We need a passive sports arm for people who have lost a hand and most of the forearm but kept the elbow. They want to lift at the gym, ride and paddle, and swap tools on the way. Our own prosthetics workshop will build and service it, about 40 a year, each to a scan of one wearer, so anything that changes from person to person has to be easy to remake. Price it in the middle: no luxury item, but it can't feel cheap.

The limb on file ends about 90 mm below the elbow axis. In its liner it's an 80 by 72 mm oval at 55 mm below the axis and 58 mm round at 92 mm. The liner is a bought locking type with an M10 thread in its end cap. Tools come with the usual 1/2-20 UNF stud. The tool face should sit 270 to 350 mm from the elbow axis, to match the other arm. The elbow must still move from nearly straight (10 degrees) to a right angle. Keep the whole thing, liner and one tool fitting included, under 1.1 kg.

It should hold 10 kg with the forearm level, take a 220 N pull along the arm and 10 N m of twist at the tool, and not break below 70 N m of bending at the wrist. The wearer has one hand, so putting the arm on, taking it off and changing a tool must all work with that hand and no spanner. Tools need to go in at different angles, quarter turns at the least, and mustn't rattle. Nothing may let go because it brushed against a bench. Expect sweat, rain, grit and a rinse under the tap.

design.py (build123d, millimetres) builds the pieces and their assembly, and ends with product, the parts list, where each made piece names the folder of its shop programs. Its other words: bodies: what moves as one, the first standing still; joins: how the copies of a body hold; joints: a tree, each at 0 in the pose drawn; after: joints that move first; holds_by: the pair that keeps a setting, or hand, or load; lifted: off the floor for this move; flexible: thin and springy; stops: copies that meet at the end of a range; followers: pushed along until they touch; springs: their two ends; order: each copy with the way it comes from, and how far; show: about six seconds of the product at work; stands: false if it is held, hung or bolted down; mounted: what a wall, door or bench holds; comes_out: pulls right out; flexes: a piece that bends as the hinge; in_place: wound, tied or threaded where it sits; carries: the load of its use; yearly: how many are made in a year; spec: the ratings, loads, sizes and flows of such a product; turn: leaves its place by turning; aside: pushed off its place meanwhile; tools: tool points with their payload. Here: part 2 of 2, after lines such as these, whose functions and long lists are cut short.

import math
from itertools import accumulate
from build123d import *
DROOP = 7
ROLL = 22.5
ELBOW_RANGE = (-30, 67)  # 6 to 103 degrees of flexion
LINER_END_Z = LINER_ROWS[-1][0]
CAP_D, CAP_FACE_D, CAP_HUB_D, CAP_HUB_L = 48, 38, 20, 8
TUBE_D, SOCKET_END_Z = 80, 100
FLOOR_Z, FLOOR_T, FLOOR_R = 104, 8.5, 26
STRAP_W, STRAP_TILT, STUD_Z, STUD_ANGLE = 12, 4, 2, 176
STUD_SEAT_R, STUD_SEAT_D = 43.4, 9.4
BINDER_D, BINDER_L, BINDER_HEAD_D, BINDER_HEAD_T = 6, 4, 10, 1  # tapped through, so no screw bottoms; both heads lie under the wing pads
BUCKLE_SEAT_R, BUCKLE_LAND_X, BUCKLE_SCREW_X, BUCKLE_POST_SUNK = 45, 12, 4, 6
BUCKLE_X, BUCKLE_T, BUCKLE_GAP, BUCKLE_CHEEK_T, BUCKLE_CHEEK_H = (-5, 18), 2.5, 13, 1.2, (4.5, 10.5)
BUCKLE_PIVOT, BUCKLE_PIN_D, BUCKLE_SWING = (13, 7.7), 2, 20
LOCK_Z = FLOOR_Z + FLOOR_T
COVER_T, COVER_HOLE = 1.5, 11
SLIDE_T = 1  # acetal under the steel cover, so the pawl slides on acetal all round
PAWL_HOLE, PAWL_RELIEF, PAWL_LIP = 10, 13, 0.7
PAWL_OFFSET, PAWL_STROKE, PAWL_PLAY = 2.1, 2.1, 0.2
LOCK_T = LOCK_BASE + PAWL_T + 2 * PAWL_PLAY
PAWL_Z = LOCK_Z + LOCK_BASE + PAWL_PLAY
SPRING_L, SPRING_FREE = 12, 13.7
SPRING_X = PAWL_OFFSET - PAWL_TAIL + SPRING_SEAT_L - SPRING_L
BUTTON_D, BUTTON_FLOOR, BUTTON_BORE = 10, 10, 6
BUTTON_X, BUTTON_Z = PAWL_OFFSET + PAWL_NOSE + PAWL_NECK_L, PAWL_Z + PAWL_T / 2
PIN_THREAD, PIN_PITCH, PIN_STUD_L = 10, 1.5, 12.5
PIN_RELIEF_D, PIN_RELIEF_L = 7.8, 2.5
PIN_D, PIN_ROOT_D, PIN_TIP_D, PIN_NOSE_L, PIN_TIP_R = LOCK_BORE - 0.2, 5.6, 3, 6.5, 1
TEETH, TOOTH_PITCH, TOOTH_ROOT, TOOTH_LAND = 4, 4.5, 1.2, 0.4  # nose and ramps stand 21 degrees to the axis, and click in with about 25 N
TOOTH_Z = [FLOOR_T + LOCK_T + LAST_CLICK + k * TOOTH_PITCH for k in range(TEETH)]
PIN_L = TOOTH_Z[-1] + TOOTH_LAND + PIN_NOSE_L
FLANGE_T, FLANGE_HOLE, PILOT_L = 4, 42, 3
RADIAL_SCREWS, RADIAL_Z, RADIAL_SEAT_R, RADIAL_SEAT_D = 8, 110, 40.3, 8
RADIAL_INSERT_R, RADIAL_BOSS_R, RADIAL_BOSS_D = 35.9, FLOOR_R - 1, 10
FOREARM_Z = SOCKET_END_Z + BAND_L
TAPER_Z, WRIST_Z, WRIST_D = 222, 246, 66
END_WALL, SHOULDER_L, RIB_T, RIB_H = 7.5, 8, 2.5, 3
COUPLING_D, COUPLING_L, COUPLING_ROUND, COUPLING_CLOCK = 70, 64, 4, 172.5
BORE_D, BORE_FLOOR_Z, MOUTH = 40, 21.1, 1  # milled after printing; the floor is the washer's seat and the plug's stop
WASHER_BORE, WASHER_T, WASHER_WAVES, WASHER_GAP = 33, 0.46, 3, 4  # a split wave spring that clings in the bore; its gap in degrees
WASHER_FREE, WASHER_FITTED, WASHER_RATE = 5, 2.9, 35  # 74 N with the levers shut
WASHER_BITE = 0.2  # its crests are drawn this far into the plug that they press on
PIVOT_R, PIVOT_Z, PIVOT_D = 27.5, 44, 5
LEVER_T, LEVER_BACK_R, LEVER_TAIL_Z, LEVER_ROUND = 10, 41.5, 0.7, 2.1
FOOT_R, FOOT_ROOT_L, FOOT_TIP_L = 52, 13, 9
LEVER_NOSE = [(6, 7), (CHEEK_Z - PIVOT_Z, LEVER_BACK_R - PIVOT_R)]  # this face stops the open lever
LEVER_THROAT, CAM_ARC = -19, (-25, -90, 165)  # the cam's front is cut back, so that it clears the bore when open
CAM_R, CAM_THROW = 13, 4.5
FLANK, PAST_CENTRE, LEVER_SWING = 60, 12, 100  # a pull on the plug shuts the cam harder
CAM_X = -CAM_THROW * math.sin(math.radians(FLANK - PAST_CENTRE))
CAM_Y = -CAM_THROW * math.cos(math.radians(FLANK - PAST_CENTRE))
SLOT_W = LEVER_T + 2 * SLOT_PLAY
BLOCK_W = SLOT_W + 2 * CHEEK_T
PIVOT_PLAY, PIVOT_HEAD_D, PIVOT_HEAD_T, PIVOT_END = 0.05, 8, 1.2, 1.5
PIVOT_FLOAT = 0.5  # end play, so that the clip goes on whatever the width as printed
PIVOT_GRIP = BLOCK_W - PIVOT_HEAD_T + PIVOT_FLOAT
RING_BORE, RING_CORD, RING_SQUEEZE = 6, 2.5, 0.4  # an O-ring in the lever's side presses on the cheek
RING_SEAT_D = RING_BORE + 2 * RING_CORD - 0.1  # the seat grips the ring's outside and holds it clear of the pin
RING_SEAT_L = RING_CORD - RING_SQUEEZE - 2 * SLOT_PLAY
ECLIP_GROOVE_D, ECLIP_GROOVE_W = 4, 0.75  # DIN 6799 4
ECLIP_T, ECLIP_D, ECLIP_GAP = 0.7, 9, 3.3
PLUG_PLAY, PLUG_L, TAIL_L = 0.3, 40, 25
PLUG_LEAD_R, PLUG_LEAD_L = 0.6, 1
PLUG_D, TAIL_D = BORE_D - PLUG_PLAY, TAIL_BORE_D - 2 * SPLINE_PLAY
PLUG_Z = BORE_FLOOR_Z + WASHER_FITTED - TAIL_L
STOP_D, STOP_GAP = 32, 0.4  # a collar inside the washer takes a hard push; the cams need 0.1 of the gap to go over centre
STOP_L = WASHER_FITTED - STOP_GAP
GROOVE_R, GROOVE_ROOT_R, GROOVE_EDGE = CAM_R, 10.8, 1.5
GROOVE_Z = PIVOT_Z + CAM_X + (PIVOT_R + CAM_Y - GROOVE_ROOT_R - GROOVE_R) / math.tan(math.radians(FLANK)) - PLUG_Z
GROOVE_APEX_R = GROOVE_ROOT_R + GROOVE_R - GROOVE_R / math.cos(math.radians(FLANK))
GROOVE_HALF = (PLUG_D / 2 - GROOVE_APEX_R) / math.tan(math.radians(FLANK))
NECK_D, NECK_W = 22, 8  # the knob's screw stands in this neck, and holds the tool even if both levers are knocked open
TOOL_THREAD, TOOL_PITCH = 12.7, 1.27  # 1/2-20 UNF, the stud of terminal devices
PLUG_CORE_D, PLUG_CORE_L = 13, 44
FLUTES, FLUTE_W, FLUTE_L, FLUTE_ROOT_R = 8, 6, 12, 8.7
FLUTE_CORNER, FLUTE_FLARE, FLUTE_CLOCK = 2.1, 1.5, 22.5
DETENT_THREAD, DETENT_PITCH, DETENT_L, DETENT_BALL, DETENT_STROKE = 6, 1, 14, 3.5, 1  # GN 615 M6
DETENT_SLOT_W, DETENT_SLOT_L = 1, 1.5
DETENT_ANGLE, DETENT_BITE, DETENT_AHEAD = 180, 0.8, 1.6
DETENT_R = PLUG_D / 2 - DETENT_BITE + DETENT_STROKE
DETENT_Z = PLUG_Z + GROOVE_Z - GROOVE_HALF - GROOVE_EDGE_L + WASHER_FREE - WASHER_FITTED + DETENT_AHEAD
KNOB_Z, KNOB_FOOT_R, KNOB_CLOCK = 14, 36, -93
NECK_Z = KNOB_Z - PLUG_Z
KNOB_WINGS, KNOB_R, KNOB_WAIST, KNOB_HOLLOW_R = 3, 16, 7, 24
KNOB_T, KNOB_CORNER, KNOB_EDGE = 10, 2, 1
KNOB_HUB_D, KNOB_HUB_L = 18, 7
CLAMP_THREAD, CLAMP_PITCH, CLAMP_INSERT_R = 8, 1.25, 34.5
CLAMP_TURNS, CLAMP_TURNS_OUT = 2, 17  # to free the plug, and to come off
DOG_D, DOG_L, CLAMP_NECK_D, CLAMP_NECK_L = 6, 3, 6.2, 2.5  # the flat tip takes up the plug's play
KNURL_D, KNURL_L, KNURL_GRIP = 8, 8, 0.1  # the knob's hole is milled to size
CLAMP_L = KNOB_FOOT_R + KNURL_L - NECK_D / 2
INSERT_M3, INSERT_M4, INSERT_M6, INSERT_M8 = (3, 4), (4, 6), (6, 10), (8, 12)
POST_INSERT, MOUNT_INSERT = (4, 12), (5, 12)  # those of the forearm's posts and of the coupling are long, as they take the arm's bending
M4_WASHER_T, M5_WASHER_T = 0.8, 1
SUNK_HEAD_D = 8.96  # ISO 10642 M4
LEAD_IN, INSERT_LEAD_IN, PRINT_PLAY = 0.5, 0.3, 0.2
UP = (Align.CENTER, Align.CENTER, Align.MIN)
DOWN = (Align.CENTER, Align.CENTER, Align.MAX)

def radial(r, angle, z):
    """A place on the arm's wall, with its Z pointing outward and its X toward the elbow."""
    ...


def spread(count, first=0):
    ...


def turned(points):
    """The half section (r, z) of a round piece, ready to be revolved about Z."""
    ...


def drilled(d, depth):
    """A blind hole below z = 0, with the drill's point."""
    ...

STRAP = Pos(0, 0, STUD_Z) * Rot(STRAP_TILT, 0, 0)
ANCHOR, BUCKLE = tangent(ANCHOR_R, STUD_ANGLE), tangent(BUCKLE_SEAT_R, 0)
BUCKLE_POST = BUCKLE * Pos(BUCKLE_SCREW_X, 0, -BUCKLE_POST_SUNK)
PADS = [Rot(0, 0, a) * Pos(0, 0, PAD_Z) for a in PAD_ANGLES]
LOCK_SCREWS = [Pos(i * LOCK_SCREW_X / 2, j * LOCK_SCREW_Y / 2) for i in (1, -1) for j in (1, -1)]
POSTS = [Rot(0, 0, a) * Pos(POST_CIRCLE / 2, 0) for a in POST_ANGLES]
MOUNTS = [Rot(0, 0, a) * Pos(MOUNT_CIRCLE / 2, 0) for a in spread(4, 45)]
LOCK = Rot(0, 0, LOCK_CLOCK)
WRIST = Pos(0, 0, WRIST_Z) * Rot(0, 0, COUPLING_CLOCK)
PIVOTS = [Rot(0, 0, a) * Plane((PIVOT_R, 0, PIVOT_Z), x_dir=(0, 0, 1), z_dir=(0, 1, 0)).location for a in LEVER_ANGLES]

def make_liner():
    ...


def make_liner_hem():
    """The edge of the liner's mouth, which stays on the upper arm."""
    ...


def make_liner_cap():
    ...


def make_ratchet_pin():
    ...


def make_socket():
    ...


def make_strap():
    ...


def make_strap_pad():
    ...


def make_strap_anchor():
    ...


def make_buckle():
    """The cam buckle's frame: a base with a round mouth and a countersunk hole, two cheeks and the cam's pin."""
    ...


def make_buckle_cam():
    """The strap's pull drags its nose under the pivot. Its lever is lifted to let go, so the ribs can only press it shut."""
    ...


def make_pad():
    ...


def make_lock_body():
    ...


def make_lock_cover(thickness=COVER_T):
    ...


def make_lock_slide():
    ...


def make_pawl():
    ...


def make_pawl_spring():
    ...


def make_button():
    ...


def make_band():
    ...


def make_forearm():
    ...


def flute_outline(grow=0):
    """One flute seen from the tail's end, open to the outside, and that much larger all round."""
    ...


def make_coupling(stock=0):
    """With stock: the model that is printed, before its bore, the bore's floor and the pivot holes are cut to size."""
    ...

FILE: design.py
def lever_outline():
    back, heel, foot, tail = LEVER_BACK_R - PIVOT_R, COUPLING_D / 2 - PIVOT_R, FOOT_R - PIVOT_R, LEVER_TAIL_Z - PIVOT_Z
    front, bottom, rear = (Vector(CAM_X, CAM_Y) + Vector(CAM_R, 0).rotate(Axis.Z, a) for a in CAM_ARC)
    with BuildSketch() as outline:
        with BuildLine():
            Polyline(front, *LEVER_NOSE, (tail + FOOT_ROOT_L, back), (tail + FOOT_TIP_L, foot), (tail, foot), (tail, heel), (LEVER_THROAT, heel), rear)
            ThreePointArc(rear, bottom, front)
        make_face()
        fillet([v for v in outline.vertices() if (Vector(v) - rear).length > 0.01], LEVER_ROUND)
        fillet(outline.vertices().sort_by_distance(rear)[0], LEVER_ROUND)
    return outline.sketch


def make_lever():
    with BuildPart() as lever:
        extrude(lever_outline(), LEVER_T, dir=(0, 0, 1))
        with Locations((0, 0, LEVER_T)):
            CounterBoreHole(PIVOT_D / 2, RING_SEAT_D / 2, RING_SEAT_L)
    return lever.part


def make_pivot_pin():
    r, groove, head = (PIVOT_D - PIVOT_PLAY) / 2, ECLIP_GROOVE_D / 2, PIVOT_HEAD_D / 2
    land, end = PIVOT_GRIP + ECLIP_GROOVE_W, PIVOT_GRIP + ECLIP_GROOVE_W + PIVOT_END
    with BuildPart() as pin:
        revolve(turned([(0, -PIVOT_HEAD_T), (head, -PIVOT_HEAD_T), (head, 0), (r, 0), (r, PIVOT_GRIP), (groove, PIVOT_GRIP), (groove, land), (r, land),
                        (r, end - LEAD_IN), (r - LEAD_IN, end), (0, end)]), Axis.Z)
    return pin.part


def make_preload_washer():
    """One turn of flat spring wire, with a trough on each side of its gap."""
    rise, steps = WASHER_FITTED + WASHER_BITE - WASHER_T, 12 * WASHER_WAVES
    section = turned([(WASHER_BORE / 2, 0), (BORE_D / 2, 0), (BORE_D / 2, WASHER_T), (WASHER_BORE / 2, WASHER_T)])
    with BuildPart() as washer:
        loft([Rot(0, 0, (360 - WASHER_GAP) * k / steps) * Pos(0, 0, rise * math.sin(math.pi * WASHER_WAVES * k / steps) ** 2) * section
              for k in range(steps + 1)])
    return washer.part


def make_plug():
    r, tail, end, neck = PLUG_D / 2, TAIL_D / 2, TAIL_L + PLUG_L, (NECK_Z - NECK_W / 2, NECK_Z + NECK_W / 2)
    edges, stop = [(r, GROOVE_Z - GROOVE_HALF), (r, GROOVE_Z + GROOVE_HALF)], TAIL_L - STOP_L
    flute = extrude(flute_outline(), FLUTE_L) + loft([flute_outline(FLUTE_FLARE), Pos(0, 0, FLUTE_FLARE) * flute_outline()], ruled=True)
    with BuildPart() as plug:
        with BuildSketch(Plane.XZ) as section:
            Polygon((0, 0), (tail - MOUTH, 0), (tail, MOUTH), (tail, neck[0]), (NECK_D / 2, neck[0]), (NECK_D / 2, neck[1]), (tail, neck[1]),
                    (tail, stop), (STOP_D / 2 - LEAD_IN, stop), (STOP_D / 2, stop + LEAD_IN), (STOP_D / 2, TAIL_L),
                    (r - PLUG_LEAD_R, TAIL_L), (r, TAIL_L + PLUG_LEAD_L), edges[0], (GROOVE_APEX_R, GROOVE_Z), edges[1], (r, end - LEAD_IN),
                    (r - LEAD_IN, end), (0, end), align=None)
            fillet(section.vertices().sort_by_distance((GROOVE_APEX_R, GROOVE_Z))[0], GROOVE_R)
            fillet([section.vertices().sort_by_distance(edge)[0] for edge in edges], GROOVE_EDGE)
        revolve(axis=Axis.Z)
        Hole(TOOL_THREAD / 2)
        with Locations(Rot(180, 0, 0)):
            add(drilled(PLUG_CORE_D, PLUG_CORE_L), mode=Mode.SUBTRACT)
        with PolarLocations(0, FLUTES, FLUTE_CLOCK):
            add(flute, mode=Mode.SUBTRACT)
    return plug.part


def make_knob(stock=0):
    """With stock: the model that is printed, before its hole is milled to size."""
    with BuildPart() as knob:
        with BuildSketch() as wings:
            Circle(KNOB_R)
            with PolarLocations(KNOB_WAIST + KNOB_HOLLOW_R, KNOB_WINGS, 180):
                Circle(KNOB_HOLLOW_R, mode=Mode.SUBTRACT)
            fillet(wings.vertices(), KNOB_CORNER)
        extrude(amount=KNOB_T)
        fillet(knob.faces().sort_by(Axis.Z)[-1].edges(), KNOB_EDGE)
        Cylinder(KNOB_HUB_D / 2, KNOB_HUB_L, align=UP)
        with Locations(Rot(180, 0, 0)):
            CounterSinkHole((KNURL_D - KNURL_GRIP) / 2 - stock, KNURL_D / 2 + LEAD_IN, KNURL_L - stock, 90)
    return knob.part


def make_clamp_screw():
    dog, r, neck, knurl = DOG_D / 2, CLAMP_THREAD / 2, CLAMP_NECK_D / 2, KNURL_D / 2
    head = CLAMP_L - KNURL_L
    with BuildPart() as screw:
        revolve(turned([(0, 0), (dog - LEAD_IN, 0), (dog, LEAD_IN), (dog, DOG_L), (r, DOG_L + r - dog), (r, head - CLAMP_NECK_L), (neck, head - CLAMP_NECK_L),
                        (neck, head), (knurl, head), (knurl, CLAMP_L - LEAD_IN), (knurl - LEAD_IN, CLAMP_L), (0, CLAMP_L)]), Axis.Z)
    return screw.part


def make_plunger():
    """The ball plunger's threaded case, from its nose outward, with the driver's slot."""
    r = DETENT_THREAD / 2
    with BuildPart() as case:
        revolve(turned([(0, DETENT_BALL), (DETENT_BALL / 2 + 0.05, DETENT_BALL), (DETENT_BALL / 2 + 0.05, 0), (r - LEAD_IN, 0), (r, LEAD_IN),
                        (r, DETENT_L), (0, DETENT_L)]), Axis.Z)
        with Locations((0, 0, DETENT_L)):
            Box(DETENT_THREAD, DETENT_SLOT_W, DETENT_SLOT_L, align=DOWN, mode=Mode.SUBTRACT)
    return case.part


def make_plunger_ball():
    with BuildPart() as ball:
        Sphere(DETENT_BALL / 2)
    return ball.part


def make_binding_post():
    with BuildPart() as post:
        Cylinder(BINDER_HEAD_D / 2, BINDER_HEAD_T, align=DOWN)
        Cylinder(BINDER_D / 2, BINDER_L, align=UP)
        Hole(2)
    return post.part


def make_screw(d, length, head_d, head_h, key, button=False):
    """ISO 4762 cap screw, or ISO 7380 button head."""
    with BuildPart() as screw:
        with BuildSketch(Plane.XZ):
            with BuildLine():
                rim = (head_d / 2, 0.15 * head_h if button else 0.9 * head_h)
                crown = (0.65 * key if button else 0.45 * head_d, head_h)
                Polyline(crown, (0, head_h), (0, -length), (0.39 * d, -length), (d / 2, 0.12 * d - length), (d / 2, 0), (head_d / 2, 0), rim)
                if button:
                    RadiusArc(crown, rim, 0.55 * head_d)
                else:
                    Line(crown, rim)
            make_face()
        revolve(axis=Axis.Z)
        with BuildSketch(Plane.XY.offset(head_h)):
            RegularPolygon(key / 2, 6, major_radius=False)
        extrude(amount=-0.6 * head_h, mode=Mode.SUBTRACT)
    return screw.part


def make_sunk_screw(d, length, key):
    """ISO 10642 countersunk screw."""
    head = SUNK_HEAD_D / 2
    with BuildPart() as screw:
        revolve(turned([(0, 0), (head, 0), (d / 2, d / 2 - head), (d / 2, 0.12 * d - length), (0.39 * d, -length), (0, -length)]), Axis.Z)
        with BuildSketch():
            RegularPolygon(key / 2, 6, major_radius=False)
        extrude(amount=-0.6 * key, mode=Mode.SUBTRACT)
    return screw.part


def make_washer(bore, d, t):
    with BuildPart() as washer:
        Cylinder(d / 2, t, align=UP)
        Hole(bore / 2)
    return washer.part


def make_friction_ring():
    with BuildPart() as ring:
        Torus((RING_BORE + RING_CORD) / 2, RING_CORD / 2)
    return ring.part


def make_insert(size):
    thread, length = size
    with BuildPart() as insert:
        Cylinder((thread + 1) / 2, length, align=DOWN)
        Hole(thread / 2)
    return insert.part


def make_eclip():
    with BuildPart() as eclip:
        with BuildSketch():
            Circle(ECLIP_D / 2)
            Circle(ECLIP_GROOVE_D / 2, mode=Mode.SUBTRACT)
            Rectangle(ECLIP_D, ECLIP_GAP, align=(Align.MIN, Align.CENTER), mode=Mode.SUBTRACT)
        extrude(amount=ECLIP_T)
    return eclip.part


ELBOW_HEIGHT = (WRIST_Z + LEVER_TAIL_Z + FOOT_TIP_L) * math.sin(math.radians(DROOP)) + FOOT_R * math.cos(math.radians(DROOP))
ARM = Pos(0, 0, ELBOW_HEIGHT) * Rot(0, DROOP, 0) * Rot(-ROLL, 0, 0) * Plane.YZ.location
lock, wrist = ARM * LOCK, ARM * WRIST
pivots = [wrist * pivot for pivot in PIVOTS]
lock_screws = [lock * Pos(0, 0, LOCK_Z) * screw for screw in LOCK_SCREWS]
band_screws = [ARM * Pos(0, 0, FOREARM_Z) * post * Rot(180, 0, 0) for post in POSTS]
wrist_screws = [wrist * mount * Rot(180, 0, 0) for mount in MOUNTS]
radial_screws = [ARM * radial(0, a, RADIAL_Z) for a in spread(RADIAL_SCREWS)]
strap = ARM * STRAP
stud, buckle = strap * radial(0, STUD_ANGLE, 0), strap * BUCKLE
buckle_pivot = buckle * Pos(BUCKLE_PIVOT[0], 0, BUCKLE_PIVOT[1])
binding_posts = [strap * ANCHOR, strap * BUCKLE_POST]
pads = [ARM * pad for pad in PADS]
button = lock * radial(0, 0, BUTTON_Z)
clamp = wrist * radial(0, 0, KNOB_Z)
detent = wrist * radial(0, DETENT_ANGLE, DETENT_Z)


def lifted(place, z):
    return place * Pos(0, 0, z)


if __name__ == "__main__":
    pad, lever, pivot_pin, eclip = make_pad(), make_lever(), make_pivot_pin(), make_eclip()
    m3_insert, m4_insert, post_insert, mount_insert = make_insert(INSERT_M3), make_insert(INSERT_M4), make_insert(POST_INSERT), make_insert(MOUNT_INSERT)
    m3x16, m3x20, binding_post = make_screw(3, 16, 5.5, 3, 2.5), make_screw(3, 20, 5.5, 3, 2.5), make_binding_post()
    m4x12, m5x20 = make_screw(4, 12, 7.6, 2.2, 2.5, button=True), make_screw(5, 20, 8.5, 5, 4)
    m4x5, m4x10 = make_screw(4, 5, 7.6, 2.2, 2.5, button=True), make_screw(4, 10, 7.6, 2.2, 2.5, button=True)
    m4_washer, m5_washer, friction_ring = make_washer(4.3, 9, M4_WASHER_T), make_washer(5.3, 10, M5_WASHER_T), make_friction_ring()
    assembly = Compound(children=[
        ARM * make_liner_hem(),  # Liner hem-1
        ARM * make_liner(),  # Liner-1
        lifted(ARM, LINER_END_Z) * make_liner_cap(),  # Liner cap-1
        lifted(ARM, FLOOR_Z) * make_ratchet_pin(),  # Ratchet pin-1
        ARM * make_socket(),  # Socket-1
        strap * make_strap(),  # Elbow strap-1
        strap * make_strap_pad(),  # Strap pad-1
        strap * ANCHOR * make_strap_anchor(),  # Strap anchor-1
        buckle * make_buckle(),  # Buckle-1
        buckle_pivot * make_buckle_cam(),  # Buckle cam-1
        *[place * pad for place in pads],  # Wing pad
        *[place * binding_post for place in binding_posts],  # Binding post
        lifted(stud, STUD_SEAT_R) * m4_washer,  # Wing washer-1
        lifted(stud, STUD_SEAT_R + M4_WASHER_T) * m4x5,  # Wing screw-1
        buckle * Pos(BUCKLE_SCREW_X, 0, BUCKLE_T) * make_sunk_screw(4, 8, 2.5),  # Buckle screw-1
        *[place * m3_insert for place in lock_screws],  # Insert M3
        lifted(lock, LOCK_Z) * make_lock_body(),  # Lock body-1
        lock * Pos(PAWL_OFFSET, 0, PAWL_Z) * make_pawl(),  # Pawl-1
        lifted(button, SPRING_X) * make_pawl_spring(),  # Pawl spring-1
        lifted(lock, LOCK_Z + LOCK_T) * make_lock_slide(),  # Lock slide-1
        lifted(lock, LOCK_Z + LOCK_T + SLIDE_T) * make_lock_cover(),  # Lock cover-1
        *[lifted(place, LOCK_T + SLIDE_T + COVER_T) * m3x20 for place in lock_screws],  # Lock screw
        lifted(button, BUTTON_X) * make_button(),  # Release button-1
        lifted(button, BUTTON_X + BUTTON_FLOOR) * m3x16,  # Button screw-1
        lifted(ARM, SOCKET_END_Z) * make_band(),  # Band-1
        *[place * post_insert for place in band_screws],  # Insert M4 long
        *[lifted(place, FLANGE_T) * m4x12 for place in band_screws],  # Band screw
        ARM * make_forearm(),  # Forearm-1
        *[lifted(place, RADIAL_INSERT_R) * m4_insert for place in radial_screws],  # Insert M4
        *[lifted(place, RADIAL_SEAT_R) * m4x10 for place in radial_screws],  # Radial screw
        wrist * make_coupling(),  # Coupling body-1
        *[place * mount_insert for place in wrist_screws],  # Insert M5 long
        *[lifted(place, END_WALL) * m5_washer for place in wrist_screws],  # Washer M5
        *[lifted(place, END_WALL + M5_WASHER_T) * m5x20 for place in wrist_screws],  # Coupling screw
        *[lifted(place, -SLOT_W / 2) * lever for place in pivots],  # Latch lever
        *[lifted(place, (SLOT_W - RING_CORD + RING_SQUEEZE) / 2) * friction_ring for place in pivots],  # Friction ring
        *[lifted(place, PIVOT_HEAD_T - BLOCK_W / 2) * pivot_pin for place in pivots],  # Pivot pin
        *[lifted(place, BLOCK_W / 2 + PIVOT_FLOAT) * Rot(0, 0, -90) * eclip for place in pivots],  # E-clip
        lifted(wrist, BORE_FLOOR_Z) * make_preload_washer(),  # Preload washer-1
        lifted(wrist, PLUG_Z) * make_plug(),  # Tool plug-1
        lifted(detent, CLAMP_INSERT_R) * make_insert(INSERT_M6),  # Insert M6-1
        lifted(detent, DETENT_R) * make_plunger(),  # Plunger-1
        lifted(detent, DETENT_R - DETENT_STROKE + DETENT_BALL / 2) * make_plunger_ball(),  # Plunger ball-1
        lifted(clamp, CLAMP_INSERT_R) * make_insert(INSERT_M8),  # Insert M8-1
        lifted(clamp, NECK_D / 2) * make_clamp_screw(),  # Clamp screw-1
        lifted(clamp, KNOB_FOOT_R) * Rot(0, 0, KNOB_CLOCK) * make_knob(),  # Clamp knob-1
    ])


def at(place, z=0):
    return list(lifted(place, z).position)


def way(place, sign=1):
    return list(Plane(place).z_dir * sign)


def copies(name, first, last):
    return [f"{name}-{k}" for k in range(first, last + 1)]


def made(folder, material, finish, **more):
    return {"folder": folder, "material": material, "finish": finish, **more}


def thread(male, d, pitch, start, end):
    return {"male": male, "d": d, "pitch": pitch, "from": list(start), "to": list(end)}


def put(name, place, travel, sign=1):
    """A step that brings one copy, or several, in along the Z of a place."""
    return {"put": [name] if isinstance(name, str) else name, "from": way(place, sign), "travel": travel}


def each(name, places, travel, sign=1):
    return [put(f"{name}-{k}", place, travel, sign) for k, place in enumerate(places, 1)]


SHELL, DARK = "#38383b plastic", "#48484b plastic"
LINER = "silicone locking liner with knitted cover, 3 mm, M10 end cap"
PLUNGER = "spring plunger GN 615 M6 x 14, stainless, ball 3.5, stroke 1, 11 to 18 N"
CAM_BUCKLE = "cam buckle for 12 mm webbing, stainless, sprung, with screw eye, holds 600 N"
WAVE_WASHER = f"wave spring washer {BORE_D} x {WASHER_BORE} x {WASHER_T}, split, stainless 17-7PH, free height {WASHER_FREE}, {WASHER_RATE} N/mm"
PAWL_COPIES = ["Pawl-1", "Release button-1", "Button screw-1"]
LATCHES = ("lower latch", "far latch")
UNLATCHED = {"clamp": 360 * CLAMP_TURNS, **{name: LEVER_SWING for name in LATCHES}}
FIXED_COPIES = {"Wing pad": 2, "Binding post": 2, "Wing washer": 1, "Wing screw": 1, "Buckle screw": 1, "Insert M3": 4, "Lock screw": 4,
                "Insert M4 long": len(POSTS), "Band screw": len(POSTS), "Insert M4": RADIAL_SCREWS, "Radial screw": RADIAL_SCREWS, "Coupling screw": 4,
                "Washer M5": 4, "Insert M5 long": 4, "Pivot pin": 2, "E-clip": 2, "Friction ring": 2}
# The pin's nose, then each ramp, lifts the pawl; it drops in behind each flank.
PAWL_LIFT = PIN_D / 2 - PAWL_HOLE / 2 + PAWL_OFFSET + 0.1
CLICKS = [z - TOOTH_Z[0] for z in reversed(TOOTH_Z)]
DONNING = [({"doff": CLICKS[0] + PIN_NOSE_L}, 0.4),
           *(step for click in CLICKS for step in (({"doff": click + TOOTH_ROOT + TOOTH_LAND, "release": PAWL_LIFT}, 0.1),
                                                   ({"doff": click}, 0.05), ({"release": 0}, 0.05)))]
outward = [place * Rot(-90, 0, 0) for place in pivots]

product = {
    "name": "Below-elbow sports prosthesis with quick-change coupling",
    "yearly": 40,
    "pieces": {
        "Liner hem": {"bought": LINER, "material": "knitted fabric on silicone", "finish": "#dde2de fabric", "grams": 3},
        "Liner": {"bought": LINER, "material": "knitted fabric on silicone", "finish": "#d3dbd6 fabric", "grams": 208},
        "Liner cap": {"bought": LINER, "material": "PA6", "finish": "light grey plastic", "grams": 15,  # its thread is a brass nut moulded in
                      "threads": [thread(False, PIN_THREAD, PIN_PITCH, (0, 0, FLOOR_Z - LINER_END_Z), (0, 0, -CAP_HUB_L))]},
        "Ratchet pin": made("ratchet_pin", "stainless steel 420", "stainless steel",
                            threads=[thread(True, PIN_THREAD, PIN_PITCH, (0, 0, -PIN_RELIEF_L), (0, 0, -PIN_STUD_L))]),
        "Socket": made("socket", "PA12", SHELL),
        "Elbow strap": made("elbow_strap", "fabric", "#38383b fabric"),  # polyester webbing
        "Strap pad": made("strap_pad", "foam", "black foam"),
        "Strap anchor": made("strap_anchor", "stainless steel 304", "stainless steel"),
        "Buckle": {"bought": CAM_BUCKLE, "material": "stainless steel 304", "finish": "blackened steel", "grams": 9},
        "Buckle cam": {"bought": CAM_BUCKLE, "material": "stainless steel 304", "finish": "blackened steel", "grams": 5},
        "Wing pad": made("wing_pad", "foam", "black foam"),
        "Binding post": {"bought": "binding post M4 x 4, flat head, open end", "material": "stainless steel 304", "finish": "stainless steel", "grams": 1.1,
                         "threads": [thread(False, 4, 0.7, (0, 0, BINDER_L), (0, 0, -BINDER_HEAD_T))]},
        "Wing washer": {"bought": "ISO7089 M4", "finish": "stainless steel"},
        "Wing screw": {"bought": "ISO7380 M4x5", "finish": "stainless steel"},
        "Buckle screw": {"bought": "ISO10642 M4x8", "finish": "stainless steel"},
        "Lock body": made("lock_body", "acetal (POM)", "white plastic"),
        "Pawl": made("pawl", "stainless steel 420", "stainless steel"),
        "Pawl spring": made("pawl_spring", "stainless steel 304", "stainless steel"),
        "Lock slide": made("lock_slide", "acetal (POM)", "white plastic"),
        "Lock cover": made("lock_cover", "stainless steel 304", "stainless steel"),
        "Lock screw": {"bought": "ISO4762 M3x20", "finish": "stainless steel"},
        "Release button": made("release_button", "acetal (POM)", "black plastic"),
        "Button screw": {"bought": "ISO4762 M3x16", "finish": "stainless steel"},
        "Band": made("band", "PA12", SHELL),
        "Band screw": {"bought": "ISO7380 M4x12", "finish": "stainless steel"},
        "Forearm": made("forearm", "PA12", SHELL),
        "Radial screw": {"bought": "ISO7380 M4x10", "finish": "stainless steel"},
        "Coupling body": made("coupling_body", "PA12", DARK),
        "Coupling screw": {"bought": "ISO4762 M5x20", "finish": "stainless steel"},
        "Washer M5": {"bought": "ISO7089 M5", "finish": "stainless steel"},
        "Latch lever": made("latch_lever", "acetal (POM)", "#3c3c3f plastic"),
        "Pivot pin": made("pivot_pin", "stainless steel 303", "blackened steel"),
        "Friction ring": {"bought": f"ORING {RING_BORE}x{RING_CORD}", "finish": "black rubber"},  # keeps an open lever where the hand leaves it
        "E-clip": {"bought": "DIN6799 4", "material": "stainless spring steel 301", "finish": "blackened steel"},
        "Preload washer": {"bought": WAVE_WASHER, "material": "stainless spring steel 301", "finish": "stainless steel", "grams": 1.5, "flexible": True},
        "Tool plug": made("tool_plug", "aluminium 7075-T6", "#6a6a6c anodised"),
        "Plunger": {"bought": PLUNGER, "material": "stainless steel 303", "finish": "stainless steel", "grams": 2,
                    "threads": [thread(True, DETENT_THREAD, DETENT_PITCH, (0, 0, 0), (0, 0, DETENT_L))]},
        "Plunger ball": {"bought": PLUNGER, "material": "stainless steel 420", "finish": "stainless steel", "grams": 0.2},
        "Clamp screw": made("clamp_screw", "stainless steel 303", "stainless steel",
                            threads=[thread(True, CLAMP_THREAD, CLAMP_PITCH, (0, 0, DOG_L), (0, 0, CLAMP_L - KNURL_L - CLAMP_NECK_L))]),
        "Clamp knob": made("clamp_knob", "PA12", DARK),
        **{f"Insert M{d}": {"bought": f"INSERT M{d}x{length}"} for d, length in (INSERT_M3, INSERT_M4, INSERT_M6, INSERT_M8)},
        "Insert M4 long": {"bought": "INSERT M{}x{}".format(*POST_INSERT)},
        "Insert M5 long": {"bought": "INSERT M{}x{}".format(*MOUNT_INSERT)},
    },
    "bodies": {
        "upper arm": ["Liner hem-1"],
        "limb": ["Liner-1", "Liner cap-1", "Ratchet pin-1"],
        "forearm": ["Socket-1", "Elbow strap-1", "Strap pad-1", "Strap anchor-1", "Buckle-1", "Lock body-1", "Pawl spring-1", "Lock slide-1",
                    "Lock cover-1", "Band-1", "Forearm-1", "Coupling body-1", "Preload washer-1", "Insert M6-1", "Plunger-1", "Insert M8-1",
                    *(name for piece, count in FIXED_COPIES.items() for name in copies(piece, 1, count))],
        "buckle cam": ["Buckle cam-1"],
        "pawl": PAWL_COPIES,
        "lower lever": ["Latch lever-1"],
        "far lever": ["Latch lever-2"],
        "knob": ["Clamp knob-1", "Clamp screw-1"],
        "plug": ["Tool plug-1"],
        "ball": ["Plunger ball-1"],
    },
    "joins": [
        *([f"Wing pad-{k}", "Socket-1", "glue"] for k in (1, 2)),
        ["Liner-1", "Liner hem-1", "sew"],  # the knit and the silicone run through without a seam
        ["Liner-1", "Liner cap-1", "glue"],  # the liner's maker moulds the cap in
        ["Elbow strap-1", "Strap anchor-1", "linked"],  # a bar-tacked loop through the slot
        ["Elbow strap-1", "Strap pad-1", "sew"],
        ["Preload washer-1", "Coupling body-1", "press"],  # it springs open against the bore
        ["Clamp screw-1", "Clamp knob-1", "press"],  # on the knurl
        # The knurled inserts are pressed in hot, and the nylon melts round them
        *([name, "Socket-1", "press"] for name in copies("Insert M3", 1, 4) + copies("Insert M4", 1, RADIAL_SCREWS)),
        *([name, "Forearm-1", "press"] for name in copies("Insert M4 long", 1, len(POSTS))),
        *([name, "Coupling body-1", "press"] for name in copies("Insert M5 long", 1, 4) + ["Insert M6-1", "Insert M8-1"]),
    ],
    "joints": [
        {"name": "elbow", "type": "hinge", "on": "upper arm", "moves": "limb", "at": at(ARM), "axis": way(ARM * Rot(0, 90, 0), -1),
         "range": list(ELBOW_RANGE), "flexes": "Liner-1", "holds_by": "hand", "lifted": True},
        {"name": "buckle", "type": "hinge", "on": "forearm", "moves": "buckle cam", "at": at(buckle_pivot), "axis": way(buckle * Rot(90, 0, 0)),
         "range": [0, BUCKLE_SWING], "holds_by": ["Buckle cam-1", "Elbow strap-1"]},
        {"name": "doff", "type": "slide", "on": "limb", "moves": "forearm", "at": at(ARM, LOCK_Z), "axis": way(ARM), "range": [0, FLOOR_Z + PIN_L],
         "comes_out": True, "after": {"release": PAWL_STROKE}, "holds_by": ["Pawl-1", "Ratchet pin-1"]},
        {"name": "release", "type": "slide", "on": "forearm", "moves": "pawl", "at": at(button, BUTTON_X), "axis": way(button, -1), "range": [0, PAWL_STROKE]},
        *({"name": name, "type": "hinge", "on": "forearm", "moves": body, "at": at(place), "axis": way(place, -1), "range": [0, LEVER_SWING],
           "holds_by": [f"Friction ring-{k}", f"Latch lever-{k}"]} for k, (name, body, place) in enumerate(zip(LATCHES, ("lower lever", "far lever"), pivots), 1)),
        {"name": "clamp", "type": "screw", "on": "forearm", "moves": "knob", "at": at(clamp, KNOB_FOOT_R), "axis": way(clamp), "pitch": CLAMP_PITCH,
         "range": [0, 360 * CLAMP_TURNS_OUT], "comes_out": True},
        {"name": "detent", "type": "slide", "on": "forearm", "moves": "ball", "at": at(detent, DETENT_R), "axis": way(detent), "range": [0, DETENT_STROKE]},
        {"name": "tool", "type": "turn-slide", "on": "forearm", "moves": "plug", "at": at(wrist, COUPLING_L), "axis": way(wrist),
         "range": {"slide": [0, TAIL_L + PLUG_L], "turn": [-180, 180]}, "comes_out": True, "after": {**UNLATCHED, "tool.slide": FLUTE_L},
         "holds_by": ["Clamp screw-1", "Tool plug-1"]},
    ],

    "stops": [
        *({"joint": "release", "at": end, "between": ["Pawl-1", "Lock body-1"]} for end in (0, PAWL_STROKE)),
        *({"joint": name, "at": end, "between": [f"Latch lever-{k}", "Coupling body-1"]} for k, name in enumerate(LATCHES, 1) for end in (0, LEVER_SWING)),
        {"joint": "clamp", "at": 0, "between": ["Clamp screw-1", "Tool plug-1"]},
    ],
    "springs": [{"copy": "Pawl spring-1", "from": ["forearm", at(button, SPRING_X)], "to": ["pawl", at(button, SPRING_X + SPRING_L)]}],
    "followers": [{"joint": "detent", "between": ["Plunger ball-1", "Tool plug-1"], "toward": -1}],
    "order": [
        {"put": ["Socket-1"]},
        put(copies("Insert M3", 1, 4), ARM, 30),
        *each("Insert M4", radial_screws, 15),
        put("Lock body-1", ARM, 30),
        {"group": "pawl", "steps": [put("Pawl-1", ARM, 20), put("Pawl spring-1", button, 15, -1)]},
        put("@pawl", ARM, 30),
        put("Lock slide-1", ARM, 30),
        put("Lock cover-1", ARM, 30),
        put(copies("Lock screw", 1, 4), ARM, 35),
        put(["Buckle-1", "Buckle cam-1"], buckle, 15),
        put("Binding post-2", buckle, 15, -1),
        put("Buckle screw-1", buckle, 20),
        {"group": "strap", "steps": [{"put": ["Strap anchor-1"]}, {"put": ["Elbow strap-1"], "in_place": "threaded"}, put("Strap pad-1", strap, 20)]},
        {"put": ["@strap"], "in_place": "threaded"},
        put("Binding post-1", stud, 15, -1),
        put("Wing washer-1", stud, 10),
        put("Wing screw-1", stud, 15),
        *each("Wing pad", [place * Rot(0, 90, 0) for place in pads], 15, -1),
        {"group": "forearm", "steps": [
            {"put": ["Coupling body-1"]},
            put(copies("Insert M5 long", 1, 4), ARM, 20, -1),
            put("Insert M8-1", clamp, 20),
            put("Insert M6-1", detent, 20),
            put("Preload washer-1", ARM, 50),
            put("Tool plug-1", ARM, 70),
            put(["Plunger-1", "Plunger ball-1"], detent, 25),
            *(step for k, (pivot, place) in enumerate(zip(pivots, outward), 1) for step in (
                {"group": f"lever {k}", "steps": [{"put": [f"Latch lever-{k}"]}, put(f"Friction ring-{k}", pivot, 10)]},
                put(f"@lever {k}", place, 30))),
            *each("Pivot pin", pivots, 35, -1),
            *each("E-clip", outward, 20),
            put("Forearm-1", ARM, 20, -1),
            put(copies("Insert M4 long", 1, len(POSTS)), ARM, 20, -1),
            put(copies("Washer M5", 1, 4), ARM, 115, -1),
            put(copies("Coupling screw", 1, 4), ARM, 130, -1),
            put("Band-1", ARM, 20, -1),
            put(copies("Band screw", 1, len(POSTS)), ARM, 50, -1),
        ]},
        put("@forearm", ARM, 40),
        *each("Radial screw", radial_screws, 20),
        put("Release button-1", button, 30),
        put("Button screw-1", button, 35),
        {"group": "knob", "steps": [put("Clamp screw-1", clamp, 20), put("Clamp knob-1", clamp, 15)]},
        put("@knob", clamp, 35),
        {"group": "liner", "steps": [put(["Liner hem-1", "Liner-1", "Liner cap-1"], ARM, 50, -1), put("Ratchet pin-1", ARM, 20)]},
        {**put("@liner", ARM, 170, -1), "aside": {name: way(button, -PAWL_STROKE) for name in PAWL_COPIES}},
    ],
    "show": [
        {"move": {"elbow": ELBOW_RANGE[1]}, "seconds": 0.9},
        {"move": {"elbow": 15}, "seconds": 0.7},
        {"move": UNLATCHED, "seconds": 0.7},
        {"move": {"tool.slide": 55}, "seconds": 0.5},
        {"move": {"tool.turn": 90}, "seconds": 0.3},
        {"move": {"tool.slide": 0}, "seconds": 0.5},
        {"move": {name: 0 for name in UNLATCHED}, "seconds": 0.7},
        {"move": {"elbow": 0, "release": PAWL_STROKE, "buckle": BUCKLE_SWING}, "seconds": 0.4},
        {"move": {"doff": 80}, "seconds": 0.5},
        {"move": {"release": 0}, "seconds": 0.1},
        *({"move": move, "seconds": seconds} for move, seconds in DONNING),
        {"move": {"buckle": 0}, "seconds": 0.2},
    ],
    # The arm is passive: it has no drives, cables, boards or supply.
    "tools": [{"on": "Tool plug-1", "at": at(wrist, COUPLING_L), "payload_kg": 10}],
    "carries": [{"on": ["Tool plug-1"], "newtons": 98}],
    "stands": False,
    "mounted": ["Liner hem-1", "Liner-1"],  # the wearer's arm holds the liner
    "spec": {"grams": 870, "mates": [["Tool plug-1", "1/2-20"], ["Ratchet pin-1", "M10"]],
             "loads": [{"on": "Tool plug-1", "newtons": 220, "way": way(wrist), "at": at(wrist, COUPLING_L)},
                       {"joint": "tool", "newton_metres": 10}]},
}
